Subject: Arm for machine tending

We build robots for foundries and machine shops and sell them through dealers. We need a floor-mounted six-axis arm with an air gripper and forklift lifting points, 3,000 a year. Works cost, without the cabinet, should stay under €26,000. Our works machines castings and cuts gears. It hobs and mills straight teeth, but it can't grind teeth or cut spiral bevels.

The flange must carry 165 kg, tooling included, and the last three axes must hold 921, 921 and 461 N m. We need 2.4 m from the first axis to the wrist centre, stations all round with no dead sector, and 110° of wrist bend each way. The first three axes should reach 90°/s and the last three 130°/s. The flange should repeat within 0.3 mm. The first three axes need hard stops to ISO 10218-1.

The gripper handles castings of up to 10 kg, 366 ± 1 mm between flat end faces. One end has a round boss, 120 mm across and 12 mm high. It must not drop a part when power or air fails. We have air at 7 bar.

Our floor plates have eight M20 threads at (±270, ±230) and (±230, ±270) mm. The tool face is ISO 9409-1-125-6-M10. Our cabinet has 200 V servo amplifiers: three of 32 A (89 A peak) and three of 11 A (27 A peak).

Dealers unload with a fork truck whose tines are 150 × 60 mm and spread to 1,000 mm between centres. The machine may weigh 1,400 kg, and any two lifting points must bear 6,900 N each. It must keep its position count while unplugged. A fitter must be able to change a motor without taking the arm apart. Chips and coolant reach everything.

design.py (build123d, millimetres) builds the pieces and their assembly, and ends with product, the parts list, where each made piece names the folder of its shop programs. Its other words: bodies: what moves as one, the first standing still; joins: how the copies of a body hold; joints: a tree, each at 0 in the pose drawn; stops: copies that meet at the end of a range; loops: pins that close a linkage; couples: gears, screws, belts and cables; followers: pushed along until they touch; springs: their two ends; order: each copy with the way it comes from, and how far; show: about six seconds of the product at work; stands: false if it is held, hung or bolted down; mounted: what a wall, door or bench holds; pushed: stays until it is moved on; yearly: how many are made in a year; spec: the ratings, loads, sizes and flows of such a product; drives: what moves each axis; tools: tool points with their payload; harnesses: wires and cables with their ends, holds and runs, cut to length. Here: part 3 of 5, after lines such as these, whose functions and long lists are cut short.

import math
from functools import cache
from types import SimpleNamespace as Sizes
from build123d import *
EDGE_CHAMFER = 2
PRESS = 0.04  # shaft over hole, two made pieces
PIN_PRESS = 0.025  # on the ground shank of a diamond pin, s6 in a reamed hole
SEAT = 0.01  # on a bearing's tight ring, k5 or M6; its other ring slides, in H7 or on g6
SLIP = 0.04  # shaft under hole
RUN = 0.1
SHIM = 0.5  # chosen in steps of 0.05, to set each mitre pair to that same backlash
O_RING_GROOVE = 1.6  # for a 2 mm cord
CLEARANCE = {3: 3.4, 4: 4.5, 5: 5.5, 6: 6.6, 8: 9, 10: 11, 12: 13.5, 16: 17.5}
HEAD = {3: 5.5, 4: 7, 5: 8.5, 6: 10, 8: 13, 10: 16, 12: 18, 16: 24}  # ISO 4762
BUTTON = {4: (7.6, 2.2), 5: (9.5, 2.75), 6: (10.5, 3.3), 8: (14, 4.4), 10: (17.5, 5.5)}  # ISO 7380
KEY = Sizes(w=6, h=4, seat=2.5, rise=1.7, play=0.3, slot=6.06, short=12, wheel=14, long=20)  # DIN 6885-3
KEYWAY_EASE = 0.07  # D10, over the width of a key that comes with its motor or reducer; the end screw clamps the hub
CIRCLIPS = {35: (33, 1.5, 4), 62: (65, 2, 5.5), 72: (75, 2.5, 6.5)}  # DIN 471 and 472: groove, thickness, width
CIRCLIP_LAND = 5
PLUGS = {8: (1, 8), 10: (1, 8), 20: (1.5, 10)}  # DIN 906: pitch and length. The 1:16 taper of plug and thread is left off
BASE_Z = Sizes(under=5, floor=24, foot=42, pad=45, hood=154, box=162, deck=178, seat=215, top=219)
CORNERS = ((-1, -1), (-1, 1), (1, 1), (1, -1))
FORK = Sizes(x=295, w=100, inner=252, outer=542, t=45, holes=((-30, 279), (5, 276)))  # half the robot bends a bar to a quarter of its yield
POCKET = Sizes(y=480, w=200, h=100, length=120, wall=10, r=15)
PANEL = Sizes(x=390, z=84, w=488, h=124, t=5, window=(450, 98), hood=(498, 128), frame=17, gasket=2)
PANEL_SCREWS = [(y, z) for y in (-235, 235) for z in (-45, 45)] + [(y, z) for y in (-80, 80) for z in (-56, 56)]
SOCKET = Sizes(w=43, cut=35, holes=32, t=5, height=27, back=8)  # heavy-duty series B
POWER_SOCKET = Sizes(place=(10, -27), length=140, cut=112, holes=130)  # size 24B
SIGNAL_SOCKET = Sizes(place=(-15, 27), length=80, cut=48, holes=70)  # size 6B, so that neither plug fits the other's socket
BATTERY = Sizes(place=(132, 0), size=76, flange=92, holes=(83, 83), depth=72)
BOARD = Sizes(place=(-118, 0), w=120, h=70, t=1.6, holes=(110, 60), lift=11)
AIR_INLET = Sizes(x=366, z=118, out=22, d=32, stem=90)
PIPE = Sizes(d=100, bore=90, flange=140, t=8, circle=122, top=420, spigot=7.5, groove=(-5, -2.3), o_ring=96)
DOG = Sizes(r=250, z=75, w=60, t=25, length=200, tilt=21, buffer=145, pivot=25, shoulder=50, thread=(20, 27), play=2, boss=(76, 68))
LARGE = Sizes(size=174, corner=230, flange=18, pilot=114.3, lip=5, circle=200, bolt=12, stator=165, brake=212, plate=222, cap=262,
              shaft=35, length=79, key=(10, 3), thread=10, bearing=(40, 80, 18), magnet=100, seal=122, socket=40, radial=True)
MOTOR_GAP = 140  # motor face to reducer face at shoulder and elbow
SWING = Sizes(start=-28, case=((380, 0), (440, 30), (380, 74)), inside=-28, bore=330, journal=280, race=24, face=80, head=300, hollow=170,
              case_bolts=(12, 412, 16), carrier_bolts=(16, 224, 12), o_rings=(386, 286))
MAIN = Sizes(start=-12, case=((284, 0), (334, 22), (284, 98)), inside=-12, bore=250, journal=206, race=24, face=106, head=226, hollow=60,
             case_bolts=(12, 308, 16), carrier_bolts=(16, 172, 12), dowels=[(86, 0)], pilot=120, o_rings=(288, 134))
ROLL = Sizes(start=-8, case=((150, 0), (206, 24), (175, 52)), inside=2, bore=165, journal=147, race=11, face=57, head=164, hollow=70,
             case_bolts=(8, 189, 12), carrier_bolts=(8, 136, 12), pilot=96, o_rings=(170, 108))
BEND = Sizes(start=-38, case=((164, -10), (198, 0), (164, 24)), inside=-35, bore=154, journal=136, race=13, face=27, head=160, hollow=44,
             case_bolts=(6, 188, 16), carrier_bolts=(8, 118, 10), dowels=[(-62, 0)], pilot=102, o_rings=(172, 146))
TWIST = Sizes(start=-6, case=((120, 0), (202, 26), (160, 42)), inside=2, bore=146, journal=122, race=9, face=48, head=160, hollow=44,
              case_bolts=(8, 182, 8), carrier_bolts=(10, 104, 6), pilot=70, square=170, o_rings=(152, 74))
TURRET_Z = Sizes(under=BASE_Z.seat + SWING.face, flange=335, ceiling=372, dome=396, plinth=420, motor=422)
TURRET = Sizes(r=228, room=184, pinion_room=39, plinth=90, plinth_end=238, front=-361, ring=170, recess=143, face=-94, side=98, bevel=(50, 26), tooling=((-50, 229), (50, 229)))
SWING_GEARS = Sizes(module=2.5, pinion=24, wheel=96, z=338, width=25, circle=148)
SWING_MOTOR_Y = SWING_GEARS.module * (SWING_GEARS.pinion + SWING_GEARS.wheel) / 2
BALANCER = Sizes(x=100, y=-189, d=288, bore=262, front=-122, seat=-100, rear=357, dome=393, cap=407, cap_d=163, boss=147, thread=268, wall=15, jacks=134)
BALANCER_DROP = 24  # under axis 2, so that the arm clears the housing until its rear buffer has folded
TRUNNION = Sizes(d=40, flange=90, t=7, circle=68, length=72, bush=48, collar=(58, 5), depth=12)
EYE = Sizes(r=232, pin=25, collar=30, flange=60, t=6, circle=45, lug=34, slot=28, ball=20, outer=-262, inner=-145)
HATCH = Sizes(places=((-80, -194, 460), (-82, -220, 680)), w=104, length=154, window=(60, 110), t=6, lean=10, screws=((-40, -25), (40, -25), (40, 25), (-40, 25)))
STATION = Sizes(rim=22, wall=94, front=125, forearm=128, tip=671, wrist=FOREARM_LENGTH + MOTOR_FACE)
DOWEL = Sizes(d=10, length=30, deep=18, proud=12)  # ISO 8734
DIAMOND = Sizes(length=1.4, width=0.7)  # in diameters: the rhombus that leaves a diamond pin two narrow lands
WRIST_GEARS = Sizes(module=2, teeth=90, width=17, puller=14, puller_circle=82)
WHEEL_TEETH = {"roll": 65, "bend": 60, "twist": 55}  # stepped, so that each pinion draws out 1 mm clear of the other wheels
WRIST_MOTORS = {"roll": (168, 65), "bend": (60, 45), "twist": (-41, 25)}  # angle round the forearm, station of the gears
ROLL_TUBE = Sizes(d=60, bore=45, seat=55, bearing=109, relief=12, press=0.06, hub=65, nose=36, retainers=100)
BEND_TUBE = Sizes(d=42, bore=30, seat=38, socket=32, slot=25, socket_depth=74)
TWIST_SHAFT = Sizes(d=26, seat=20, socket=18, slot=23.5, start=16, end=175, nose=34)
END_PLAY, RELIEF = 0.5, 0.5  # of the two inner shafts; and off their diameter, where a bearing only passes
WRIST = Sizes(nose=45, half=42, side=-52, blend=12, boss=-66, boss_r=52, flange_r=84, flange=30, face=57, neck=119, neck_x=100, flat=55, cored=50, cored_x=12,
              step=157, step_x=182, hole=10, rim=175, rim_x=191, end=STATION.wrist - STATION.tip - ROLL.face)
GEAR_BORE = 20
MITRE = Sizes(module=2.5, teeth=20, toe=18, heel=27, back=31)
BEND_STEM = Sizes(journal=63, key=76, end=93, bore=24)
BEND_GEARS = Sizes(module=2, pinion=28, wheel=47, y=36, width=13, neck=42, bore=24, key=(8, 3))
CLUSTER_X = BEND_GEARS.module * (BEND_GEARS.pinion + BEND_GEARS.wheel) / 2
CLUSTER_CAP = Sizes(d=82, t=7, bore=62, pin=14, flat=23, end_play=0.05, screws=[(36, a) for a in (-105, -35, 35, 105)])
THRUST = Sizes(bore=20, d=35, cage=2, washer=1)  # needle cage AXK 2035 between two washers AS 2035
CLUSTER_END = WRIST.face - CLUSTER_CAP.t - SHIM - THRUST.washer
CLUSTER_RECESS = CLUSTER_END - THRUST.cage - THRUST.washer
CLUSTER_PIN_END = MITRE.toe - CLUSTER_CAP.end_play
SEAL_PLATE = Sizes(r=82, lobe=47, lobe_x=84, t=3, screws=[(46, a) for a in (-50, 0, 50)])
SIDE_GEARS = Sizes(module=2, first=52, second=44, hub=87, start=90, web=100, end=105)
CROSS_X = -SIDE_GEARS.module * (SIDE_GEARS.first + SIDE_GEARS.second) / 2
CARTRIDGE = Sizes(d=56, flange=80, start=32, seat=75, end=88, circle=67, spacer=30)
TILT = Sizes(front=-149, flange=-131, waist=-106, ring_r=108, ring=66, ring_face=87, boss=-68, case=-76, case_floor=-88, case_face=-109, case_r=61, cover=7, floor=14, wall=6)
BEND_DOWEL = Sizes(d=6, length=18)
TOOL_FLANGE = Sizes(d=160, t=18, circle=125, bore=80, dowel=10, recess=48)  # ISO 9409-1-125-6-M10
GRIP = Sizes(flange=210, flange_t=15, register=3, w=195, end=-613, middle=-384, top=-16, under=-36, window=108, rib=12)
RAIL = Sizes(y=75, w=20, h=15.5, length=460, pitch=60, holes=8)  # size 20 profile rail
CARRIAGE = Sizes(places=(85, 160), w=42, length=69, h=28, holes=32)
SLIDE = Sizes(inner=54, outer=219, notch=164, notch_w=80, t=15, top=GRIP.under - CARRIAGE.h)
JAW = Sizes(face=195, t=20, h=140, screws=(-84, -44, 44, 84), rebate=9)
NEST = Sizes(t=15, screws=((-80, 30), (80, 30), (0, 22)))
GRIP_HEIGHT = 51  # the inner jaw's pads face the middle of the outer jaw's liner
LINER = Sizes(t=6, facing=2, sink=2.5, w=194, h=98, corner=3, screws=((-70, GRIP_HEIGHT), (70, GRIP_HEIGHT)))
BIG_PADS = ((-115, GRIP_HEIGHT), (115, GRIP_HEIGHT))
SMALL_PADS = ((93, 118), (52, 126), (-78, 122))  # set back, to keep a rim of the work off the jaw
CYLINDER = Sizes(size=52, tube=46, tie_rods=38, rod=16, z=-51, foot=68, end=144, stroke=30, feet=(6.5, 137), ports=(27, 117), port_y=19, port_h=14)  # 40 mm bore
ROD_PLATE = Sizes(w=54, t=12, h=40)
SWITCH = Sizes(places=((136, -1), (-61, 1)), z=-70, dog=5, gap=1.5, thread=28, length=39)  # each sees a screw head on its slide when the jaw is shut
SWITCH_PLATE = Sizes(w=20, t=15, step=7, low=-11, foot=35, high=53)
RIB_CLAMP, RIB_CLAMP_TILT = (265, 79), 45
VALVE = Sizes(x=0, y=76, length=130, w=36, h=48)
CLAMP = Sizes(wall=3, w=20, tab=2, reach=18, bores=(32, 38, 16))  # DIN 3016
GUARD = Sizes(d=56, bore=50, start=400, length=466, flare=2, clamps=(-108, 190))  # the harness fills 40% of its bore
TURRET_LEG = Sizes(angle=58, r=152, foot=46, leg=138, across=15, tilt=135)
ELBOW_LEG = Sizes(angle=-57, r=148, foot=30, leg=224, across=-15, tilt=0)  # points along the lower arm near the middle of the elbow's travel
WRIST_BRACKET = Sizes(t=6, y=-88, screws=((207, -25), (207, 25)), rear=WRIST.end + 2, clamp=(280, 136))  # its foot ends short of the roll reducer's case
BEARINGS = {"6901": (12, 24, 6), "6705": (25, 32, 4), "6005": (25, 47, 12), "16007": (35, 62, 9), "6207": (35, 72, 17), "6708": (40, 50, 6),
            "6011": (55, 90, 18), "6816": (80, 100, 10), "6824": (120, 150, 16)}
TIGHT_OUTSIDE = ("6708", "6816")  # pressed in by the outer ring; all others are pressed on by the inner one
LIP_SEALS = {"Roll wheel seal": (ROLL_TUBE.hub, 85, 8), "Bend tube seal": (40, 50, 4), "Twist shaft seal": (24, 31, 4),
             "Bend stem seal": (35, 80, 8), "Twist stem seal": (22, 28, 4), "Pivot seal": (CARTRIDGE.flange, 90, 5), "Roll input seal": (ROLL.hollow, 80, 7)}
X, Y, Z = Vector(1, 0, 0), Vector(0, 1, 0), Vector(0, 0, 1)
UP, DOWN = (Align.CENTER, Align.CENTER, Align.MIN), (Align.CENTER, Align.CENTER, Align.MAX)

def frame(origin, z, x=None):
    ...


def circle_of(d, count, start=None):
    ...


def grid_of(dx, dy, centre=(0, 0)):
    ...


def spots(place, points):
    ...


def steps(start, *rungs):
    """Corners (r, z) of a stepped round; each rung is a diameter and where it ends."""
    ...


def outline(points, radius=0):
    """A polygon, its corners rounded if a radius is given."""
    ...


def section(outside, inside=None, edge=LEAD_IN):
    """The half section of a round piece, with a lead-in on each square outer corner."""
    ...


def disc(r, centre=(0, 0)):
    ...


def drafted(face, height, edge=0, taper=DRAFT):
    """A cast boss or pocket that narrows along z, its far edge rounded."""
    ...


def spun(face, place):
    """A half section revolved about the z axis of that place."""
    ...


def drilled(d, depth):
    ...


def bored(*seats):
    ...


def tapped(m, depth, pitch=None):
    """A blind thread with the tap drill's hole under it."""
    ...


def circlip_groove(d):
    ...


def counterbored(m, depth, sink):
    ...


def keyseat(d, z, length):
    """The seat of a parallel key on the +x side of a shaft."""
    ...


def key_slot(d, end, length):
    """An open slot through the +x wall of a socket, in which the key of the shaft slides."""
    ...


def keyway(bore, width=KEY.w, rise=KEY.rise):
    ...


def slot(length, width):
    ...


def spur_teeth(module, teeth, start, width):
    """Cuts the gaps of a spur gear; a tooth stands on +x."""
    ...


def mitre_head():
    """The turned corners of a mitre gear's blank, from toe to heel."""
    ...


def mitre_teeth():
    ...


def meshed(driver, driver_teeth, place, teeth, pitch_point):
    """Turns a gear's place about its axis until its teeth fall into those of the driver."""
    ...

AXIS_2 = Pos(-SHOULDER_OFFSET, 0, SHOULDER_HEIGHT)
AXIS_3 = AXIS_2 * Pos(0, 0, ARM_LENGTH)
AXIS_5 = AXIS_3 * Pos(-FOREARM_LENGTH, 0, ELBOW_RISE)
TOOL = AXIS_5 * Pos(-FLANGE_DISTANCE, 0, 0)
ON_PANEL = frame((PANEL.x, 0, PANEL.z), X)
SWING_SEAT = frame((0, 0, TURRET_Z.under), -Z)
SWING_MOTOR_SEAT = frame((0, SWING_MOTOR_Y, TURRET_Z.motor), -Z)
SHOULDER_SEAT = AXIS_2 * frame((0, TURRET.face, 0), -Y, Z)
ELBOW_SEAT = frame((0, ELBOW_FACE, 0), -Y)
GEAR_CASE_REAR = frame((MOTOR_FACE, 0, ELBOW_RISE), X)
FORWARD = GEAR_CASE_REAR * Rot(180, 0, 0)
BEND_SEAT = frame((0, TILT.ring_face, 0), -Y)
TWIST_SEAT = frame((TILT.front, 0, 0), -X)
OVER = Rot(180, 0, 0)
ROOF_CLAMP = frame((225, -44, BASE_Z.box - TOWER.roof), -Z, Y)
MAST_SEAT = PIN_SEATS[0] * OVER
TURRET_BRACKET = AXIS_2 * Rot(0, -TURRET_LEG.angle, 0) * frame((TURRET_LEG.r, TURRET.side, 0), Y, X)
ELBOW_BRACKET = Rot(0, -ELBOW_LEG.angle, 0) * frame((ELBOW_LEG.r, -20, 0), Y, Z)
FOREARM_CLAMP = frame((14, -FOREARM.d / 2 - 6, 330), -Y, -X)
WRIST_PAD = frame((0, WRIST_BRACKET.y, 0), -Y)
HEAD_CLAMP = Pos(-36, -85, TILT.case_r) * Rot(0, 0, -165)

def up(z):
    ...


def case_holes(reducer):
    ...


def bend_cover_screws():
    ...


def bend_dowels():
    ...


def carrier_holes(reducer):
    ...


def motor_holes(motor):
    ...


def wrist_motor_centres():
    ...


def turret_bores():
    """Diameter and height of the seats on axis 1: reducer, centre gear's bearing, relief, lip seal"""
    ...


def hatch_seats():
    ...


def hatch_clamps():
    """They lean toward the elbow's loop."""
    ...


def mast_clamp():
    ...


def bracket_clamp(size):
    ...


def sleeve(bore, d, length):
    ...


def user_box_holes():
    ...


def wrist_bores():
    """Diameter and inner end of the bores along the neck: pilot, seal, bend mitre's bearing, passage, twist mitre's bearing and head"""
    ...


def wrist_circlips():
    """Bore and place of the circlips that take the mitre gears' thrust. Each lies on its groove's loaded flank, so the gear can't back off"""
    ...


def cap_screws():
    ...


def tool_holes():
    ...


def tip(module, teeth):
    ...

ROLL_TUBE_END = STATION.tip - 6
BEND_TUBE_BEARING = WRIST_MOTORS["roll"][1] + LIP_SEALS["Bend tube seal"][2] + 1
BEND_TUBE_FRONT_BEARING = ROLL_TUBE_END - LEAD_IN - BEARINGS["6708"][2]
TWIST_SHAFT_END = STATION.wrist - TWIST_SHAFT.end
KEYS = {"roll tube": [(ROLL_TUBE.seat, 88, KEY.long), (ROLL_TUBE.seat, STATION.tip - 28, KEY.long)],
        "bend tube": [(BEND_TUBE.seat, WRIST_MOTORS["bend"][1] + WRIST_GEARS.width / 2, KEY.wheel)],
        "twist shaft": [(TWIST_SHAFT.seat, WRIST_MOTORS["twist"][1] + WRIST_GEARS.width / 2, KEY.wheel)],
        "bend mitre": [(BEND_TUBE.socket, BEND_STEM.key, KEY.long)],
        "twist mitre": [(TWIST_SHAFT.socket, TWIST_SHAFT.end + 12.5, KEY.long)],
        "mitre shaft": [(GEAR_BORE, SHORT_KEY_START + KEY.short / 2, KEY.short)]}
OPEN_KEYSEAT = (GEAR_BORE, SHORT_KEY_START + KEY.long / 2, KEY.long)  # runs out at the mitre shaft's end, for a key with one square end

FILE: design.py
def make_twist_shaft():
    """A ball bearing is pressed on each end; the front one floats in the bend tube's socket."""
    t, end, (journal, _, width) = TWIST_SHAFT, TWIST_SHAFT_END, BEARINGS["6705"]
    with BuildPart() as shaft:
        revolve(section(steps(t.start, (BEARINGS["6901"][0] + SEAT, STATION.rim), (t.seat + PRESS, WRIST_MOTORS["twist"][1] + WRIST_GEARS.width),
                              (LIP_SEALS["Twist shaft seal"][0], WRIST_MOTORS["bend"][1] + 6), (t.d, end - t.nose), (journal + SEAT, end - t.nose + width + 1), (journal - RELIEF, end)),
                        [(0, t.start), (0, end - 27), *steps(end - 27, (t.socket, end))]), Axis.Z)
        keyseat(*KEYS["twist shaft"][0])
        key_slot(t.d, end, t.slot)
    return shaft.part


def make_bend_mitre_gear():
    (journal, _, width), (_, seal, seal_width), s = BEARINGS["6207"], LIP_SEALS["Twist stem seal"], BEND_STEM
    with BuildPart() as mitre:
        revolve(section([*mitre_head(), *steps(MITRE.heel, (43, MITRE.back - SHIM), (journal + SEAT, s.journal), (BEND_TUBE.socket - SLIP, s.end))],
                        steps(MITRE.toe, (s.bore, s.end - seal_width), (seal, s.end))), Axis.Z)
        add(up(MITRE.back + width) * circlip_groove(journal), mode=Mode.SUBTRACT)
        mitre_teeth()
        keyseat(*KEYS["bend mitre"][0])
    return mitre.part


def make_twist_mitre_gear():
    journal, _, width = BEARINGS["16007"]
    with BuildPart() as mitre:
        revolve(section([*mitre_head(), *steps(MITRE.heel, (41, MITRE.back - SHIM), (journal + SEAT, MITRE.back + width + CIRCLIP_LAND), (LIP_SEALS["Twist stem seal"][0], TWIST_SHAFT.end - END_PLAY),
                                               (TWIST_SHAFT.socket - SLIP, TWIST_SHAFT.end + 25))]), Axis.Z)
        add(up(MITRE.back + width) * circlip_groove(journal), mode=Mode.SUBTRACT)
        mitre_teeth()
        keyseat(*KEYS["twist mitre"][0])
    return mitre.part


def make_mitre_gear_shaft():
    end = SIDE_GEARS.web - 0.4
    with BuildPart() as shaft:
        revolve(section([*mitre_head(), *steps(MITRE.heel, (31, CARTRIDGE.start - SHIM), (BEARINGS["6005"][0] + SEAT, SIDE_GEARS.hub - 0.6), (GEAR_BORE - SLIP / 2, end))]), Axis.Z)
        mitre_teeth()
        keyseat(*OPEN_KEYSEAT)
        with Locations(up(end)):
            tapped(8, 19)
    return shaft.part


def make_cluster_gear():
    """The recess in its end holds the needle bearing that takes the mitre teeth's thrust."""
    g, end = BEND_GEARS, CLUSTER_END
    with BuildPart() as cluster:
        revolve(section([*mitre_head(), (mitre_head()[-1][0], g.y), *steps(g.y, (tip(g.module, g.pinion), end))],
                        steps(MITRE.toe, (GEAR_BORE, CLUSTER_RECESS), (THRUST.d + 2 * RUN, end))), Axis.Z)
        add(up(MITRE.heel) * make_ring(g.neck, tip(g.module, g.pinion), g.y - MITRE.heel), mode=Mode.SUBTRACT)
        mitre_teeth()
        spur_teeth(g.module, g.pinion, g.y, end - g.y)
    return cluster.part


def make_cluster_cap():
    """Closes the cluster gear's bore; the gear runs on its hardened pin, and the pin's collar guides the thrust cage."""
    c, under = CLUSTER_CAP, WRIST.face - CLUSTER_CAP.t
    with BuildPart() as cap:
        revolve(section(steps(CLUSTER_PIN_END, (c.pin - SEAT, CLUSTER_END - THRUST.cage), (THRUST.bore - SEAT, under), (c.d - SLIP, WRIST.face - 0.1))), Axis.Z)
        with Locations((-c.flat, 0, WRIST.face)):
            Box(c.d, c.d, 2 * c.t, align=(Align.MAX, Align.CENTER, Align.CENTER), mode=Mode.SUBTRACT)
        with Locations(spots(up(WRIST.face), cap_screws())):
            counterbored(4, c.t, 4.5)
        with Locations(up(CLUSTER_PIN_END) * OVER):
            tapped(5, 12)
    return cap.part


def make_bend_gear():
    g, end = BEND_GEARS, BEND_GEARS.y + BEND_GEARS.width
    with BuildPart() as gear:
        revolve(section(steps(g.y, (tip(g.module, g.wheel), end), (38, end + 3)), steps(g.y, (g.bore, end + 3))), Axis.Z)
        spur_teeth(g.module, g.wheel, g.y, g.width)
        keyway(g.bore, g.key[0] + KEYWAY_EASE, g.key[1] + KEY.play)
    return gear.part


def side_gear(teeth):
    g = SIDE_GEARS
    with BuildPart() as gear:
        revolve(section(steps(g.hub, (31, g.start), (tip(g.module, teeth), g.end)), steps(g.hub, (GEAR_BORE, g.web), (32, g.end))), Axis.Z)
        spur_teeth(g.module, teeth, g.start, g.end - g.start)
        keyway(GEAR_BORE)
    return gear.part


def make_first_side_gear():
    return side_gear(SIDE_GEARS.first)


def make_second_side_gear():
    return side_gear(SIDE_GEARS.second)


def cartridge(seat):
    """Holds a mitre shaft's two bearings."""
    c, (_, outer, width) = CARTRIDGE, BEARINGS["6005"]
    with BuildPart() as housing:
        revolve(section(steps(c.start, (c.d - SLIP, seat), (c.flange - SEAT, c.end)),
                        steps(c.start, (outer, c.start + width), (41, SIDE_GEARS.hub - width), (outer, c.end))), Axis.Z)
        with Locations(spots(up(c.end), circle_of(c.circle, 6))):
            counterbored(4, c.end - seat, 4.5)
    return housing.part


def make_pivot_cartridge():
    """Its long flange carries the bearing and the seal of axis 5."""
    return cartridge(-WRIST.boss)


def make_cartridge():
    return cartridge(CARTRIDGE.seat)


def make_bearing_spacer():
    """As long as the cartridge's shoulders are apart: the end screw clamps the inner rings through it, and not through the balls."""
    bore, _, width = BEARINGS["6005"]
    return sleeve(bore + RUN, CARTRIDGE.spacer, SIDE_GEARS.hub - CARTRIDGE.start - 2 * width)


# ================================================================ gripper
def make_gripper_flange():
    with BuildPart() as flange:
        revolve(section(steps(-GRIP.register, (GRIP.flange, GRIP.flange_t)), [*steps(-GRIP.register, (TOOL_FLANGE.d, 0)), (0, 0), (0, GRIP.flange_t)]), Axis.Z)
        with Locations(spots(up(GRIP.flange_t), tool_holes())):
            counterbored(10, GRIP.flange_t, 9)
        with Locations((0, -TOOL_FLANGE.circle / 2, GRIP.flange_t)):
            drilled(TOOL_FLANGE.dowel, GRIP.flange_t)
    return flange.part


def rail_holes():
    return [(RAIL.pitch * (k - (RAIL.holes - 1) / 2), 0) for k in range(RAIL.holes)]


def cylinder_holes():
    return [(x, side * 27) for x in CYLINDER.feet for side in (-1, 1)]


def valve_holes():
    return [(side * (VALVE.length / 2 - 6), -side * 5) for side in (-1, 1)]


def switch_seats():
    return [frame((x, side * GRIP.w / 2, SWITCH.z), Y * side, X * -side) for x, side in SWITCH.places]


def switch_holes():
    return [(side * 5, (GRIP.top + GRIP.under) / 2 - SWITCH.z) for side in (-1, 1)]


def dog_seats():
    """On a slide's edge: the inner slide uses the first, the outer one the second"""
    return [frame((abs(x), -GRIP.w / 2, SWITCH.z - SLIDE.top), -Y) for x, _ in SWITCH.places]


def make_gripper_plate():
    """Its origin is the middle between the slides."""
    t, root, end = GRIP.top - GRIP.under, -GRIP.flange_t - GRIP.middle, GRIP.end - GRIP.middle
    with BuildPart() as plate:
        with BuildSketch(Plane.XY.offset(GRIP.under)):
            with Locations(((root + end) / 2, 0)):
                Rectangle(root - end, GRIP.w)
            for x0, x1 in ((-131, -12), (12, 131), (222, 338)):
                with Locations(((x0 + x1) / 2, 0)):
                    RectangleRounded(x1 - x0, GRIP.window, 14, mode=Mode.SUBTRACT)
        extrude(amount=t)
        chamfer([edge for window in plate.faces().sort_by(Axis.Z)[0].inner_wires() for edge in window.edges()], EDGE_CHAMFER)
        with Locations(up(GRIP.top)):
            with Locations([(x, side * RAIL.y) for x, _ in rail_holes() for side in (-1, 1)] + [(VALVE.x + x, VALVE.y + y) for x, y in valve_holes()]):
                drilled(5, t)
            with Locations([(side * x, y) for x, y in cylinder_holes() for side in (-1, 1)]):
                drilled(CLEARANCE[5], t)
        with Locations([spot for seat in switch_seats() for spot in spots(seat, switch_holes())]):
            tapped(4, 9)
    return plate.part


def make_gripper_rib():
    """Stands on the plate."""
    root = -GRIP.flange_t - GRIP.middle
    with BuildPart() as rib:
        extrude(outline([(-200, GRIP.top), (root - 10, GRIP.top), (root, GRIP.top + 10), (root, GRIP.flange / 2), (root - 30, GRIP.flange / 2), (-200, 0)]), GRIP.rib)
        with Locations((*RIB_CLAMP, GRIP.rib)):
            drilled(6, GRIP.rib)
    return rib.part


def carriage_holes():
    return [hole for x in CARRIAGE.places for side in (-1, 1) for hole in grid_of(CARRIAGE.holes, CARRIAGE.holes, (x, side * RAIL.y))]


def jaw_holes():
    return [(JAW.face + JAW.t / 2, y) for y in JAW.screws]


def rod_plate_holes():
    return [(side * 18, -SLIDE.t / 2) for side in (-1, 1)]


def make_slide():
    """z = 0 is the face on the carriages."""
    s = SLIDE
    with BuildPart() as slide:
        with BuildSketch():
            with Locations(((s.inner + s.outer) / 2, 0)):
                Rectangle(s.outer - s.inner, GRIP.w)
            RectangleRounded(2 * s.notch, s.notch_w, 8, mode=Mode.SUBTRACT)
        extrude(amount=-s.t)
        with Locations(spots(up(-s.t) * OVER, carriage_holes())):
            counterbored(5, s.t, 5.5)
        with Locations(jaw_holes()):
            counterbored(8, s.t, 5)
        with Locations(spots(frame((s.outer, 0, 0), X), rod_plate_holes())):
            tapped(6, 14)
        with Locations(dog_seats()):
            tapped(SWITCH.dog, 10)
    return slide.part


def jaw(points, threads):
    """A jaw in its own plane: x across the gripper, y away from the slide, z = 0 its gripping side."""
    with BuildPart() as plate:
        extrude(outline(points, 2), -JAW.t)
        with Locations([frame((x, 0, -JAW.t / 2), -Y) for x in JAW.screws]):
            tapped(8, 18)
        for m, places in threads:
            with Locations(places):
                drilled(m, JAW.t)
    return plate.part


def make_inner_jaw():
    half = [(97, 0), (155, 60), (155, 112), (146, 124), (126, JAW.h), (48, JAW.h), (40, 100)]  # heights
    return jaw(half + [(-x, y) for x, y in half[::-1]], ((6, NEST.screws), (6, BIG_PADS)))


def make_outer_jaw():
    points = [(-97, 0), (-108, 20), (-108, 118), (-100, 130), (-84, 137), (-62, JAW.h), (84, JAW.h), (107, 132), (138, 100), (138, 50), (97, 0)]  # heights
    with BuildPart() as plate:
        add(jaw(points, ((6, LINER.screws), (5, SMALL_PADS))))
        with Locations((0, GRIP_HEIGHT + LINER.h / 2 + 4)):
            Box(300, JAW.h, JAW.rebate, align=(Align.CENTER, Align.MIN, Align.MAX), mode=Mode.SUBTRACT)
    return plate.part


def make_nest():
    """A vee that centres the work on the inner jaw."""
    half = [(96, 2), (96, 84), (74, 96), (49, 62)]  # heights
    with BuildPart() as nest:
        extrude(outline(half + [(0, 46)] + [(-x, y) for x, y in half[::-1]], 3), NEST.t)
        with Locations(spots(up(NEST.t), NEST.screws)):
            counterbored(6, NEST.t, 7)
    return nest.part


def liner_outline():
    return outline(grid_of(LINER.w, LINER.h, (0, GRIP_HEIGHT)), LINER.corner)


def make_liner():
    """The outer jaw's wear plate."""
    with BuildPart() as liner:
        extrude(liner_outline(), LINER.t)
        with Locations(spots(up(LINER.t), LINER.screws)):
            counterbored(6, LINER.t, LINER.sink)
    return liner.part

def make_liner_facing():
    """Rubber, glued on the liner: pressed with 520 N, it holds 300 N by friction."""
    with BuildPart() as facing:
        extrude(liner_outline(), LINER.facing)
        with Locations(spots(up(LINER.facing), LINER.screws)):
            drilled(HEAD[6] + 2, LINER.facing)
    return facing.part


def make_rod_plate():
    """Joins a piston rod to its slide's end."""
    with BuildPart() as plate:
        extrude(outline(grid_of(ROD_PLATE.w, ROD_PLATE.h, (0, ROD_PLATE.h / 2 - SLIDE.t)), 2), ROD_PLATE.t)
        with Locations(up(ROD_PLATE.t)):
            with Locations(rod_plate_holes()):
                counterbored(6, ROD_PLATE.t, 6.5)
            with Locations((0, CYLINDER.z - SLIDE.top)):
                counterbored(8, ROD_PLATE.t, 8)
    return plate.part


def make_switch_plate():
    """Its step lets the dog pass; the switch is screwed in to its gap, and locked by a nut."""
    p = SWITCH_PLATE
    with BuildPart() as plate:
        extrude(outline(grid_of(p.w, p.high - p.low, (0, (p.high + p.low) / 2)), 3), p.t)
        with Locations((0, p.foot)):
            Box(p.w, p.foot - p.low, p.step, align=(Align.CENTER, Align.MAX, Align.MIN), mode=Mode.SUBTRACT)
        with Locations(up(p.t)):
            drilled(12, p.t)  # M12 x 1
            with Locations(switch_holes()):
                drilled(CLEARANCE[4], p.t)
    return plate.part


# ================================================================ bought parts
@cache
def make_screw(standard, m, length):
    d, h = (HEAD[m], m) if standard == "ISO4762" else BUTTON[m]
    crown = [(d / 2, 0.9 * h), (d / 2 - 0.1 * h, h)] if standard == "ISO4762" else [(d / 2, 0.15 * h), (0.42 * d, 0.6 * h), (0.28 * d, h)]
    with BuildPart() as screw:
        revolve(section([(m / 2 - 0.4, -length), (m / 2, 0.4 - length), (m / 2, 0), (d / 2, 0), *crown], edge=0), Axis.Z)
        with BuildSketch(Plane.XY.offset(h)):
            RegularPolygon(m * (0.4 if standard == "ISO4762" else 0.31), 6, major_radius=False)
        extrude(amount=-0.55 * h, mode=Mode.SUBTRACT)
    return screw.part


@cache
def make_ring(bore, d, width):
    """A washer, bush, bearing ring or fitted spring."""
    with BuildPart() as ring:
        revolve(section(steps(0, (d, width)), steps(0, (bore, width)), edge=0), Axis.Z)
    return ring.part


@cache
def bearing_rings(name):
    """The balls are drawn as a ridge on the outer ring, which runs in the inner ring's raceway"""
    bore, d, width = BEARINGS[name]
    race, land, side = bore + 0.2 * (d - bore), bore + 0.32 * (d - bore), width / 3
    with BuildPart() as inner_ring:
        revolve(section(steps(0, (land, side - RUN / 2), (race, width - side + RUN / 2), (land, width)), steps(0, (bore, width)), edge=0), Axis.Z)
    with BuildPart() as outer_ring:
        revolve(section(steps(0, (d + SEAT * (name in TIGHT_OUTSIDE), width)), steps(0, (land + RUN, side), (race + RUN, width - side), (land + RUN, width)), edge=0), Axis.Z)
    return inner_ring.part, outer_ring.part


@cache
def make_pin(d, length):
    with BuildPart() as pin:
        revolve(section(steps(0, (d, length))), Axis.Z)
    return pin.part


def rhombus(size):
    x, y = DIAMOND.width * size.d / 2, DIAMOND.length * size.d / 2
    return outline([(x, 0), (0, y), (-x, 0), (0, -y)])


def make_diamond_pin(size):
    """Its round half is pressed in. The other half bears along y only, so that its hole may lie off along x"""
    half = size.length / 2
    with BuildPart() as pin:
        revolve(section(steps(0, (size.d + PIN_PRESS, half), (size.d - SLIP, size.length))), Axis.Z)
        with BuildSketch(Plane.XY.offset(half)):
            Circle(size.d)
            add(rhombus(size), mode=Mode.SUBTRACT)
        extrude(amount=half, mode=Mode.SUBTRACT)
    return pin.part


@cache
def make_key(length):
    with BuildPart() as key:
        extrude(slot(length, KEY.w + PRESS / 2), KEY.h)  # tight in its P9 seat
        if length == KEY.short:
            Box(length / 2, KEY.w + PRESS / 2, KEY.h, align=(Align.MIN, Align.CENTER, Align.MIN))
    return key.part


@cache
def make_circlip(d):
    groove, t, width = CIRCLIPS[d]
    with BuildPart() as clip:
        add(make_ring(*sorted((groove, groove + math.copysign(2 * width, d - groove))), t))
        Box(d, d / 8, t, align=(Align.MIN, Align.CENTER, Align.MIN), mode=Mode.SUBTRACT)
    return clip.part


@cache
def make_o_ring(bore):
    with BuildPart() as ring:
        Torus(bore / 2 + 1, 1)
    return ring.part


@cache
def make_lip_seal(name):
    """Drawn as moulded: the seat squeezes its rubber case, and the shaft spreads its lip, which lies toward +z and the grease."""
    shaft, seat, width = LIP_SEALS[name]
    with BuildPart() as seal:
        revolve(section(steps(0, (seat + 0.15, width)), [(shaft / 2 + 0.5, 0), (shaft / 2 - 0.4, 0.6 * width), (shaft / 2 - 0.4, 0.8 * width), (shaft / 2 + 0.5, width)], edge=0), Axis.Z)
    return seal.part


def o_ring_groove(bore):
    add(spun(section(steps(-O_RING_GROOVE, (bore + 4.7, 0)), steps(-O_RING_GROOVE, (bore - 0.7, 0)), edge=0), Pos()), mode=Mode.SUBTRACT)


@cache
def make_buffer(d, h, m, stud):
    with BuildPart() as buffer:
        revolve(section(steps(-stud, (m, 0), (d, h))), Axis.Z)
    return buffer.part


@cache
def make_plug(d):
    length = PLUGS[d][1]
    with BuildPart() as plug:
        Cylinder(d / 2, length, align=DOWN)
        with BuildSketch():
            RegularPolygon(d / 4, 6, major_radius=False)
        extrude(amount=-0.4 * length, mode=Mode.SUBTRACT)
    return plug.part


def make_grease_nipple():
    with BuildPart() as nipple:
        revolve(section(steps(-8, (10, 2), (5, 11), (6.5, 15))), Axis.Z)
        with BuildSketch(Plane.XY.offset(2)):
            RegularPolygon(5.5, 6, major_radius=False)
        extrude(amount=5)
    return nipple.part


def make_nut(m, flats, height):
    with BuildPart() as nut:
        with BuildSketch():
            RegularPolygon(flats / 2, 6, major_radius=False)
            Circle(m / 2, mode=Mode.SUBTRACT)
        extrude(amount=height)
    return nut.part


def make_dog_screw():
    (m, length), top = DOG.thread, DOG.shoulder + 16
    with BuildPart() as screw:
        revolve(section(steps(-length, (m, 0), (DOG.pivot - SLIP, DOG.shoulder), (36, top))), Axis.Z)
        with BuildSketch(Plane.XY.offset(top)):
            RegularPolygon(6, 6, major_radius=False)
        extrude(amount=-8, mode=Mode.SUBTRACT)
    return screw.part


def make_trunnion_bush():
    with BuildPart() as bush:
        revolve(section(steps(1 - TRUNNION.depth, (TRUNNION.bush, 0), TRUNNION.collar), steps(1 - TRUNNION.depth, (TRUNNION.d + SLIP, TRUNNION.collar[1]))), Axis.Z)
    return bush.part


def make_rod_end():
    with BuildPart() as end:
        Cylinder(32, 17)
        with Locations(frame((0, 0, 0), X)):
            with Locations(up(34)):
                Cylinder(12, 60, align=UP)
                Cone(8, 12, 6, align=DOWN)
        Sphere(17.8, mode=Mode.SUBTRACT)
    return end.part


def make_rod_end_ball():
    with BuildPart() as ball:
        Sphere(17.75)
        Box(40, 40, EYE.ball, mode=Mode.INTERSECT)
        Cylinder(EYE.pin / 2, 40, mode=Mode.SUBTRACT)
    return ball.part


def octagon(motor):
    return outline(circle_of(motor.size / math.cos(math.pi / 8), 8), 6)


def motor_sockets(motor):
    """The mouths of a motor's power and encoder sockets."""
    if motor.radial:
        return frame((motor.size / 2 + 20, 0, 25 - motor.stator), X), frame((49, 0, 18 - motor.cap), X)
    return frame((motor.size / 2 + 18, 0, -motor.stator), -Z), frame((18, 0, -motor.cap - 12), -Z)


def motor_bearings(motor):
    return -6 - motor.bearing[2], 3 - motor.stator


def make_motor_stator(motor):
    (front, rear), (shaft, outer, width) = motor_bearings(motor), motor.bearing
    with BuildPart() as stator:
        extrude((outline(grid_of(motor.size, motor.size)) & disc(motor.corner / 2)).face(), motor.flange, dir=-Z)
        extrude(octagon(motor), -motor.stator)
        revolve(section(steps(-2, (motor.pilot - SLIP, motor.lip)), edge=1), Axis.Z)
        revolve(section(steps(-motor.stator, (outer - 8, rear), (outer, rear + width), (motor.magnet + 2, front), (outer, front + width), (outer - 8, front + width + 2), (shaft + 1, motor.lip)), edge=0),
                Axis.Z, mode=Mode.SUBTRACT)
        o_ring_groove(motor.seal)
        with Locations(motor_holes(motor)):
            drilled(CLEARANCE[motor.bolt], motor.flange)
        with Locations(motor_sockets(motor)[0]):
            Cylinder(motor.socket / 2, 22, align=DOWN)
            with Locations((0, 0, -16) if motor.radial else (-3, 0, -14)):
                Box(motor.socket + 8, motor.socket + 6, 5 if motor.radial else 28, align=DOWN)
    return stator.part


def make_motor_brake(motor):
    with BuildPart() as brake:
        extrude(up(-motor.stator) * octagon(motor), motor.stator - motor.brake)
        revolve(section(steps(-motor.brake, (22, -motor.stator - 17), (motor.magnet + 22, -motor.stator - 9), (motor.bearing[0] + 2, -motor.stator)), edge=0), Axis.Z, mode=Mode.SUBTRACT)
    return brake.part


def make_motor_encoder(motor):
    with BuildPart() as encoder:
        extrude(up(-motor.brake) * octagon(motor), motor.brake - motor.plate)
        revolve(section(steps(-motor.cap, (66, -motor.plate - 23), (76, -motor.plate - 7), (94, -motor.plate + 2)), edge=2), Axis.Z)
        with Locations(up(-motor.brake)):
            drilled(22, 26)
        with Locations(motor_sockets(motor)[1]):
            Cylinder(7, 18, align=DOWN)
    return encoder.part


def make_motor_rotor(motor):
    (front, rear), (shaft, _, width) = motor_bearings(motor), motor.bearing
    with BuildPart() as rotor:
        revolve(section(steps(-motor.brake - 22, (20, -motor.stator - 16), (motor.magnet + 20, -motor.stator - 10), (shaft - RUN, rear + width + RUN), (shaft + 8, rear + width + 8),
                              (motor.magnet, front - 8), (shaft + 8, front - RUN), (shaft - RUN, motor.lip + 1), (motor.shaft - SLIP / 2, motor.length))), Axis.Z)
        extrude(Plane((0, 0, (motor.length + motor.lip) / 2), x_dir=Z, z_dir=X) * slot(motor.length - motor.lip - 8, motor.key[0] - SLIP), motor.shaft / 2 + motor.key[1])
        with Locations(up(motor.length)):
            drilled(motor.thread, 24)
    return rotor.part


def reducer_stations(r):
    """Where a reducer's two main bearings and its lip seal begin, and the diameter of the carrier's collars."""
    seal = r.case[-1][1] - r.race // 2
    return r.inside + 4, seal - 1 - r.race, seal, (r.bore + r.journal) / 2


def case_joint(r):
    """The face of a reducer's flange on the side of its grease."""
    return up(r.case[0][1]) * OVER


def make_reducer_case(r):
    first, second, _, collar = reducer_stations(r)
    flange = [r.start, *(z for _, z in r.case)][1:3]
    wall = [(r.hollow, r.inside - 1)] if r.inside > r.start else []
    with BuildPart() as case:
        revolve(section(steps(r.start, *((d - SLIP, z) for d, z in r.case)), steps(r.start, *wall, (r.bore, first + r.race), (collar, second), (r.bore, r.case[-1][1]))), Axis.Z)
        with Locations(case_joint(r)):
            o_ring_groove(r.o_rings[0])
        if r is ROLL:
            with Locations(up(r.start) * OVER):
                drilled(*LIP_SEALS["Roll input seal"][1:])
        if r is TWIST:
            Box(r.square, r.square, 200, mode=Mode.INTERSECT)
        if r is BEND:
            with Locations(spots(up(r.inside), carrier_holes(r))):
                drilled(HEAD[8] + 1, r.inside - r.start)
            for d, places in ((5, bend_cover_screws()), (BEND_DOWEL.d, bend_dowels())):
                with Locations(places):
                    drilled(d, -flange[0])
        with Locations(spots(up(flange[1]), case_holes(r))):
            if r in (ROLL, TWIST):
                counterbored(r.case_bolts[0], flange[1] - flange[0], flange[1] - case_grip(r))
            else:
                drilled(r.case_bolts[0] if r is SWING else CLEARANCE[r.case_bolts[0]], flange[1] - flange[0])
    return case.part


def case_grip(r):
    return 15 if r in (ROLL, TWIST) else r.case[1][1]


def carrier_grip(r):
    """The length of carrier under the heads of its through bolts."""
    return {16: 88, 8: 52}[r.carrier_bolts[0]]


ROLL_SEAL_DEPTH = 16


def make_reducer_carrier(r):
    first, second, _, collar = reducer_stations(r)
    m = r.carrier_bolts[0]
    with BuildPart() as carrier:
        revolve(section(steps(r.inside + 1, (collar - RUN, first - RUN), (r.journal - RUN, second + r.race + RUN), (collar - RUN, r.case[-1][1] + 1), (r.head - SLIP, r.face)),
                        steps(r.inside + 1, (r.hollow, r.face))), Axis.Z)
        with Locations(up(r.face)):
            if r in (ROLL, BEND):
                add(make_ring(r.pilot - 12, r.pilot - SLIP, 3 + SEAL_PLATE.t * (r is BEND)))
            elif r is not SWING:
                bored((r.pilot, 5))
            if r is ROLL:
                drilled(LIP_SEALS["Roll input seal"][1], ROLL_SEAL_DEPTH)
            if r in (MAIN, BEND):
                with Locations(r.dowels):
                    drilled(DOWEL.d, DOWEL.proud + 2)
            o_ring_groove(r.o_rings[1])
        if r in (SWING, BEND):
            with Locations(spots(up(r.inside + 1) * OVER, carrier_holes(r))):
                counterbored(m, r.face - r.inside - 1, r.face - r.inside - 1 - carrier_grip(r))
        else:
            with Locations(spots(up(r.face), carrier_holes(r))):
                drilled(m, 2 * m + 2)
    return carrier.part


def make_case_o_ring(r):
    return make_o_ring(r.o_rings[0])


def make_carrier_o_ring(r):
    return make_o_ring(r.o_rings[1])


def make_reducer_bearing(r):
    return make_ring(r.journal, r.bore, r.race)


def make_reducer_seal(r):
    """Drawn as moulded: the carrier's collar squeezes its lip."""
    collar = reducer_stations(r)[3]
    return make_ring(collar - 0.18 * (r.bore - collar), r.bore, r.race // 2 - 1)


def make_pipe_seal():
    """Drawn as moulded: the pipe squeezes its lip."""
    return make_ring(PIPE.d - 3, turret_bores()[3][0], 12)


def make_pipe_grommet():
    """Its cone sheds water and chips. The harness guard turns clear inside its lip, and keeps the harness off it."""
    lip = GUARD.d / 2 + 1
    with BuildPart() as grommet:
        revolve(section([*steps(-12, (PIPE.bore, 0), (PIPE.d + 2, 5)), (lip + 3, 40)], [*steps(-12, (PIPE.bore - 6, 9)), (lip, 36), (lip, 40)], 1), Axis.Z)
    return grommet.part


SWING_INPUT_END = TURRET_Z.under - SWING_GEARS.z - 4
MAIN_INPUT_END = 80


def make_swing_input():
    with BuildPart() as sleeve:
        revolve(section(steps(SWING_INPUT_END, (SWING.hollow - RUN, 58)), steps(SWING_INPUT_END, (PIPE.d + 10, 58))), Axis.Z)
        with Locations(spots(up(SWING_INPUT_END) * OVER, circle_of(SWING_GEARS.circle, 6))):
            drilled(8, 18)
    return sleeve.part


def make_main_input():
    start, end = LARGE.lip + 1 - MOTOR_GAP, LARGE.length + 1 - MOTOR_GAP
    with BuildPart() as shaft:
        revolve(section(steps(start, (52, MAIN.inside), (MAIN.hollow - RUN, MAIN_INPUT_END)), steps(start, (LARGE.shaft, end), (CLEARANCE[10], MAIN_INPUT_END))), Axis.Z)
        with Locations(up(start)):
            Box(LARGE.shaft / 2 + LARGE.key[1] + KEY.play, LARGE.key[0], end - start, align=(Align.MIN, Align.CENTER, Align.MIN), mode=Mode.SUBTRACT)
    return shaft.part


def make_roll_input():
    floor = ROLL_TUBE_END + 1 - STATION.tip
    start = floor - ROLL_TUBE.nose
    with BuildPart() as sleeve:
        revolve(section(steps(start, (ROLL.hollow - RUN, ROLL.inside - 1 + RUN), (ROLL.hollow + 16, ROLL.inside + 1 - RUN), (ROLL.hollow - RUN, 50)), steps(start, (ROLL_TUBE.seat, floor), (ROLL_TUBE.bore, 50))), Axis.Z)
        with Locations(up(start)):
            Box(ROLL_TUBE.seat / 2 + KEY.rise, KEY.w, ROLL_TUBE.nose, align=(Align.MIN, Align.CENTER, Align.MIN), mode=Mode.SUBTRACT)
    return sleeve.part


def make_bend_input():
    """z runs along axis 5, as on the bend gear."""
    shoulder = BEND_GEARS.y + BEND_GEARS.width + 3
    with BuildPart() as shaft:
        revolve(section(steps(BEND_GEARS.y + 0.5, (BEND_GEARS.bore - SLIP / 2, shoulder), (34, WRIST.face), (BEND.hollow - RUN, TILT.ring_face - BEND.start - 2))), Axis.Z)
        extrude(Plane((0, 0, BEND_GEARS.y + 8), x_dir=Z, z_dir=X) * outline(grid_of(KEY.wheel, BEND_GEARS.key[0] - SLIP)), BEND_GEARS.bore / 2 + BEND_GEARS.key[1])
        with Locations(up(BEND_GEARS.y + 0.5) * OVER):
            drilled(8, 20)
    return shaft.part


def make_twist_input():
    """z runs from the mitre's apex, as on the mitre shaft."""
    with BuildPart() as sleeve:
        revolve(section(steps(CARTRIDGE.start, (34, 44), (TWIST.hollow - RUN, SIDE_GEARS.web)), steps(CARTRIDGE.start, (25 + SLIP, SIDE_GEARS.hub), (GEAR_BORE, SIDE_GEARS.web))), Axis.Z)
        keyway(GEAR_BORE)
    return sleeve.part


def make_rail():
    with BuildPart() as rail:
        Box(RAIL.length, RAIL.w, RAIL.h, align=UP)
        with Locations([(0, side * RAIL.w / 2, 9) for side in (-1, 1)]):
            Box(RAIL.length, 4, 4, mode=Mode.SUBTRACT)
        with Locations(spots(up(RAIL.h), rail_holes())):
            counterbored(5, RAIL.h, 8.5)
        with Locations(rail_end_threads()):
            drilled(4, 12)
    return rail.part


def rail_stop_screw():
    return frame((10, 0, 9), X)


def rail_end_threads():
    return [Rot(0, 0, turn) * Pos(RAIL.length / 2 - 10, 0, 0) * rail_stop_screw() for turn in (0, 180)]


def make_rail_stop():
    with BuildPart() as stop:
        with Locations((5, 0, 1)):
            Box(10, RAIL.w, RAIL.h + 6, align=UP)
        chamfer(stop.edges().filter_by(Axis.Z).group_by(Axis.X)[-1], 1)
        with Locations(rail_stop_screw()):
            counterbored(4, 10, 4)
    return stop.part


def make_carriage():
    c = CARRIAGE
    with BuildPart() as carriage:
        with Locations(up(6)):
            Box(c.length, c.w, c.h - 6, align=UP)
        Box(c.length, RAIL.w + RUN, RAIL.h + RUN / 2, align=UP, mode=Mode.SUBTRACT)
        with Locations([(0, side * RAIL.w / 2, 9) for side in (-1, 1)]):
            Box(c.length, 4 - RUN, 4 - RUN)
        with Locations(spots(up(c.h), grid_of(c.holes, c.holes))):
            drilled(5, 8)
    return carriage.part


def make_cylinder_body():
    """x runs out from the gripper's middle along the cylinder's axis."""
    c, reach = CYLINDER, GRIP.under - CYLINDER.z
    with BuildPart() as body:
        for x0, x1, size, r in ((13, 41, c.size, 4), (41, 105, c.tube, 12), (105, 130, c.size, 4)):
            block = Solid.extrude(Plane.YZ.offset(x0) * outline(grid_of(size, size), r), X * (x1 - x0))
            add(block.chamfer(1, None, block.edges().filter_by(Axis.X, reverse=True)))
        add([frame((39, y, z), X) * make_ring(0, 5, 68) for y, z in grid_of(c.tie_rods, c.tie_rods)])
        for x0, x1 in ((0.5, 13), (130, c.end)):
            extrude(Plane.YZ.offset(x0) * outline(grid_of(c.foot, reach + c.size / 2, (0, (reach - c.size / 2) / 2)), 3), x1 - x0)
        add(spun(section(steps(30, (40, 112), (c.rod + RUN, c.end)), edge=0), frame((0, 0, 0), X)), mode=Mode.SUBTRACT)
        with Locations(spots(up(reach), cylinder_holes())):
            drilled(5, 14)
        with Locations([(x, c.port_y, c.size / 2) for x in c.ports]):
            Cylinder(6, c.port_h, align=UP)  # push-in flow controls
        add(frame((c.end, 0, 0), X) * make_ring(c.rod + RUN, 30, 5))  # rod gland
        with Locations([frame((x, -13, -c.size / 2), -Z) for x in c.ports]):
            drilled(6, 2)  # cushion screws
    return body.part


def make_cylinder_rod():
    with BuildPart() as rod:
        add(spun(section(steps(30, (40 - RUN, 112 - CYLINDER.stroke), (CYLINDER.rod, SLIDE.outer))), frame((0, 0, 0), X)))
        add(frame((CYLINDER.end + 8, 0, 0), X) * make_nut(12, 22, 8))
        with Locations(frame((SLIDE.outer, 0, 0), X)):
            drilled(8, 16)
    return rod.part


def make_switch():
    with BuildPart() as switch:
        revolve(section(steps(0, (12, SWITCH.thread), (15, SWITCH.length))), Axis.Z)
    return switch.part


def valve_ports():
    """Four outlets, two switch inputs, the air inlet and the signal socket."""
    v = VALVE
    return [Pos(x, 0, v.h + 10) for x in (45, 15, -15, -45)] + [Pos(x, 0, v.h + 10) for x in (30, -30)] + [frame((v.length / 2 - 2, 8, z), X) for z in (19, 39)]


def make_valve():
    v = VALVE
    with BuildPart() as valve:
        Box(v.length, v.w, 8, align=UP)
        Box(v.length - 24, v.w, v.h, align=UP)
        with Locations(valve_ports()):
            Cylinder(5.5, 11, align=DOWN)
        add(frame((0, 1 - v.w / 2, 26), -Y) * make_pin(24, 28))  # the regulator's knob
        with Locations(spots(up(8), valve_holes())):
            drilled(CLEARANCE[5], 8)
    return valve.part


def user_ports():
    """Air and signals from the base at the rear, air and signals to the tool at the front."""
    return [frame((side * 38, y, 18), X * side) for side in (1, -1) for y in (-13, 13)]


def make_user_box():
    with BuildPart() as box:
        extrude(outline(grid_of(56, 82), 5), 5)
        add(drafted(outline(grid_of(56, 54), 5), 32, 3, 0))
        with Locations(user_ports()):
            Cylinder(7, 11, align=DOWN)
        with Locations(spots(up(5), user_box_holes())):
            drilled(CLEARANCE[6], 5)
    return box.part


def make_socket(size, side):
    """Its locking lever lies toward that side."""
    s, body = SOCKET, size.cut + 7
    with BuildPart() as socket:
        extrude(outline(grid_of(size.length, s.w), 4), s.t)
        extrude(outline(grid_of(body, s.w), 4), s.height)
        Box(size.cut, s.cut, s.back, align=DOWN)
        with Locations([(end * body / 2, side * 12, s.height - 4) for end in (-1, 1)]):
            Box(3, 38, 14)
        with Locations(frame((0, side * 28, s.height - 2), X)):
            Cylinder(4, body)
        with Locations(up(s.height)):
            Box(size.cut, s.cut, 14, align=DOWN, mode=Mode.SUBTRACT)
        with Locations(up(s.height - 14)):
            with GridLocations(*((12, 8, 9, 4) if size is POWER_SOCKET else (7, 7, 6, 4))):
                Cylinder(2 if size is POWER_SOCKET else 0.8, 9, align=UP)
        with Locations(spots(up(s.t), grid_of(size.holes, s.holes))):
            drilled(CLEARANCE[4], s.t)
    return socket.part


def make_panel_gasket():
    with BuildPart() as gasket:
        with BuildSketch():
            RectangleRounded(PANEL.w, PANEL.h, 9)
            RectangleRounded(*PANEL.window, 12, mode=Mode.SUBTRACT)
            with Locations(PANEL_SCREWS):
                Circle(CLEARANCE[5] / 2, mode=Mode.SUBTRACT)
        extrude(amount=-PANEL.gasket)
    return gasket.part


def make_user_socket():
    with BuildPart() as socket:
        revolve(section(steps(-14, (12, 0), (17, 4), (12, 16))), Axis.Z)
    return socket.part


def cell_places():
    return [Pos(x, y, 6 - BATTERY.depth) for x, y in grid_of(35.5, 35.5)]


def make_battery_box():
    b = BATTERY
    with BuildPart() as box:
        extrude(outline(grid_of(b.flange, b.flange), 4), 4)
        extrude(outline(grid_of(b.size, b.size), 16), -b.depth)
        with Locations(cell_places()):
            Cylinder(17.2, b.depth, align=UP, mode=Mode.SUBTRACT)
        with Locations(up(4)):
            drilled(4, 12)
            with Locations(grid_of(*b.holes)):
                drilled(CLEARANCE[4], 4)
    return box.part


def make_battery_lid():
    with BuildPart() as lid:
        add(up(4) * drafted(outline(grid_of(BATTERY.size, BATTERY.size), 16), 6, 2, 0))
        with Locations([place * up(61.5) for place in cell_places()]):
            Cylinder(6, BATTERY.depth - 63.5, align=UP)
        with Locations(up(10)):
            drilled(CLEARANCE[4], 6)
    return lid.part


def make_air_inlet():
    with BuildPart() as inlet:
        revolve(section(steps(-AIR_INLET.stem, (10, -36), (12, 1), (20, AIR_INLET.out))), Axis.Z)
        with Locations(frame((0, 0, AIR_INLET.out), Y)):
            Cylinder(AIR_INLET.d / 2, 44)
    return inlet.part


def clamp_centre(bore):
    return Vector(bore / 2 + CLAMP.reach, 0, bore / 2 + CLAMP.wall)


@cache
def make_clamp(bore):
    """A rubber-lined loop clamp; its screw stands at the origin."""
    centre = clamp_centre(bore)
    with BuildPart() as clamp:
        with BuildSketch(Plane.XZ):
            with Locations((-8, 0)):
                Rectangle(centre.X + 8, CLAMP.tab, align=Align.MIN)
            with Locations((centre.X, centre.Z)):
                Circle(centre.Z)
                Circle(bore / 2, mode=Mode.SUBTRACT)
        extrude(amount=CLAMP.w / 2, both=True)
        with Locations(up(CLAMP.tab)):
            drilled(CLEARANCE[6], CLAMP.tab)
    return clamp.part


# ================================================================ where the copies stand
SHAFTS = AXIS_3 * FORWARD
MAIN_SEATS = [SHOULDER_SEAT, AXIS_3 * ELBOW_SEAT]
MOTOR_PLATE = AXIS_3 * GEAR_CASE_REAR
ROLL_SEAT = SHAFTS * up(STATION.tip)
REDUCERS = {"Swing": (SWING, [SWING_SEAT]), "Main": (MAIN, MAIN_SEATS), "Roll": (ROLL, [ROLL_SEAT]), "Bend": (BEND, [AXIS_5 * BEND_SEAT]), "Twist": (TWIST, [AXIS_5 * TWIST_SEAT])}
CENTRE_GEAR = up(SWING_GEARS.z)
LARGE_MOTORS = [SWING_MOTOR_SEAT, *(seat * up(-MOTOR_GAP) for seat in MAIN_SEATS)]
LARGE_ROTORS = [meshed(CENTRE_GEAR, SWING_GEARS.wheel, SWING_MOTOR_SEAT, SWING_GEARS.pinion, (0, SWING_MOTOR_Y / 2, 0)), *LARGE_MOTORS[1:]]
SMALL_MOTORS = [MOTOR_PLATE * Pos(*centre) * OVER * Rot(0, 0, turn) for centre, turn in zip(wrist_motor_centres(), (-90, 0, 0))]
SMALL_ROTORS = [meshed(SHAFTS, teeth, place, WRIST_GEARS.teeth - teeth, (place.position + SHAFTS.position) / 2) for teeth, place in zip(WHEEL_TEETH.values(), SMALL_MOTORS)]
BEND_MITRE, TWIST_MITRE = frame((CLUSTER_X, 0, 0), X), frame((0, 0, 0), X)
CIRCLIP_PLACES = [AXIS_5 * frame((x, 0, 0), X) for _, x in wrist_circlips()]
CLUSTER_AXIS = frame((CLUSTER_X, 0, 0), Y)
CLUSTER = meshed(BEND_MITRE, MITRE.teeth, CLUSTER_AXIS, MITRE.teeth, (CLUSTER_X + 1, 1, 0))
BEND_GEAR = meshed(CLUSTER, BEND_GEARS.pinion, frame((0, 0, 0), Y), BEND_GEARS.wheel, (CLUSTER_X / 2, 0, 0))
CARTRIDGES = [frame((x, 0, 0), -Y) for x in (0, CROSS_X)]
FIRST_SHAFT = meshed(TWIST_MITRE, MITRE.teeth, CARTRIDGES[0], MITRE.teeth, (1, -1, 0))
SECOND_SHAFT = meshed(FIRST_SHAFT, SIDE_GEARS.first, CARTRIDGES[1], SIDE_GEARS.second, (CROSS_X / 2, 0, 0))
THIRD_SHAFT = meshed(SECOND_SHAFT, MITRE.teeth, frame((CROSS_X, 0, 0), -X), MITRE.teeth, (CROSS_X - 1, -1, 0))
MITRE_SHAFTS = [AXIS_5 * place for place in (FIRST_SHAFT, SECOND_SHAFT, THIRD_SHAFT)]
SIDE_COVER = AXIS_5 * frame((0, TILT.case_face, 0), -Y)
BEND_COVER_SEAT = AXIS_5 * frame((0, 0, 0), Y)
TOOL_FACE = TOOL * frame((0, 0, 0), -X)
GRIPPER = TOOL * Pos(GRIP.middle, 0, 0)
HALVES = [GRIPPER, GRIPPER * Rot(0, 0, 180)]
RAILS = [GRIPPER * Pos(0, side * RAIL.y, GRIP.under) * OVER for side in (-1, 1)]
RAIL_ENDS = [rail * Rot(0, 0, turn) * Pos(RAIL.length / 2, 0, 0) for turn in (0, 180) for rail in RAILS]
SLIDES = [half * up(SLIDE.top) for half in HALVES]
JAWS = [slide * frame((JAW.face, 0, -SLIDE.t), -X) for slide in SLIDES]
ROD_PLATES = [slide * frame((SLIDE.outer, 0, 0), X) for slide in SLIDES]
CYLINDERS = [half * up(CYLINDER.z) for half in HALVES]
SWITCHES = [GRIPPER * seat for seat in switch_seats()]
SWITCH_FACES = [seat * up(SWITCH.dog + SWITCH.gap) for seat in SWITCHES]
VALVE_SEAT = GRIPPER * Pos(VALVE.x, VALVE.y, GRIP.top)
ROD_EYE = AXIS_2 * frame((EYE.r, BALANCER.y, -BALANCER_DROP), -Y)
HATCHES = [AXIS_2 * seat for seat in hatch_seats()]
# On the plinth under the swing motor, in sight of the shoulder motor, and below the elbow motor; the second also shuts the spare clamp holes of its hatch cover
WARNING_PLATES = [frame((0, TURRET.plinth_end, TURRET_Z.plinth - 60), Y), HATCHES[1] * up(HATCH.t) * Rot(0, 0, 90)]
BRACKETS = [TURRET_BRACKET, AXIS_3 * ELBOW_BRACKET]
BOARD_SEAT = ON_PANEL * Pos(*BOARD.place, -BOARD.lift) * OVER
BATTERY_SEAT = ON_PANEL * Pos(*BATTERY.place)
SOCKETS = spots(ON_PANEL * up(PANEL.t), (SIGNAL_SOCKET.place, POWER_SOCKET.place))
FORK_BARS = [frame((i * FORK.x, 0, BASE_Z.pad + FORK.t * (i != j)), Z * (i * j), X * i) for i, j in CORNERS]
FORK_POCKETS = [Pos(i * FORK.x, j * POCKET.y, BASE_Z.pad + FORK.t + POCKET.h / 2) for i, j in CORNERS]
CLAMPS = dict(zip(CLAMP.bores, ([ROOF_CLAMP, MAST_SEAT * mast_clamp()],
                                [BRACKETS[0] * bracket_clamp(TURRET_LEG), *(HATCHES[0] * place for place in hatch_clamps()), BRACKETS[1] * bracket_clamp(ELBOW_LEG)],
                                [SHAFTS * FOREARM_CLAMP, AXIS_5 * WRIST_PAD * Pos(*WRIST_BRACKET.clamp, WRIST_BRACKET.t) * Rot(0, 0, -90), AXIS_5 * HEAD_CLAMP,
                                 GRIPPER * frame((RIB_CLAMP[0], GRIP.rib / 2, RIB_CLAMP[1]), Y, Z) * Rot(0, 0, -RIB_CLAMP_TILT)])))
BEARING_PLACES = {"6824": [up(turret_bores()[1][1]) * OVER], "6011": [SHAFTS * up(ROLL_TUBE.bearing - 4)], "6708": [SHAFTS * up(z) for z in (BEND_TUBE_BEARING, BEND_TUBE_FRONT_BEARING)],
                  "6705": [SHAFTS * up(TWIST_SHAFT_END - TWIST_SHAFT.nose)], "6901": [SHAFTS * up(TWIST_SHAFT.start)], "6207": [AXIS_5 * BEND_MITRE * up(MITRE.back)], "16007": [AXIS_5 * TWIST_MITRE * up(MITRE.back)],
                  "6816": [AXIS_5 * frame((0, TILT.case_floor, 0), Y)],
                  "6005": [AXIS_5 * place * seat for place in CARTRIDGES for seat in (up(CARTRIDGE.start), up(SIDE_GEARS.hub) * OVER)]}
WRIST_FACE = AXIS_5 * frame((0, WRIST.face, 0), Y)

# The back of each seal, looking toward its grease
SEAL_PLACES = {"Roll wheel seal": [SHAFTS * up(ROLL_TUBE.bearing - 5) * OVER], "Bend tube seal": [SHAFTS * up(BEND_TUBE_BEARING - 0.5) * OVER],
               "Twist shaft seal": [SHAFTS * up(WRIST_MOTORS["bend"][1] + LIP_SEALS["Twist shaft seal"][2]) * OVER],
               "Bend stem seal": [AXIS_5 * frame((wrist_bores()[1][1] + LIP_SEALS["Bend stem seal"][2], 0, 0), -X)], "Twist stem seal": [AXIS_5 * BEND_MITRE * up(BEND_STEM.end) * OVER],
               "Pivot seal": [AXIS_5 * frame((0, TILT.boss - 2, 0), -Y)],
               "Roll input seal": [ROLL_SEAT * up(ROLL.start), ROLL_SEAT * up(ROLL.face - ROLL_SEAL_DEPTH + LIP_SEALS["Roll input seal"][2]) * OVER]}


def relieved_toward(centre, pin):
    """A diamond pin's place, turned so that x points to the dowel or register that centres the piece."""
    offset = (pin.inverse() * centre).position
    return pin * Rot(0, 0, math.degrees(math.atan2(offset.Y, offset.X)))
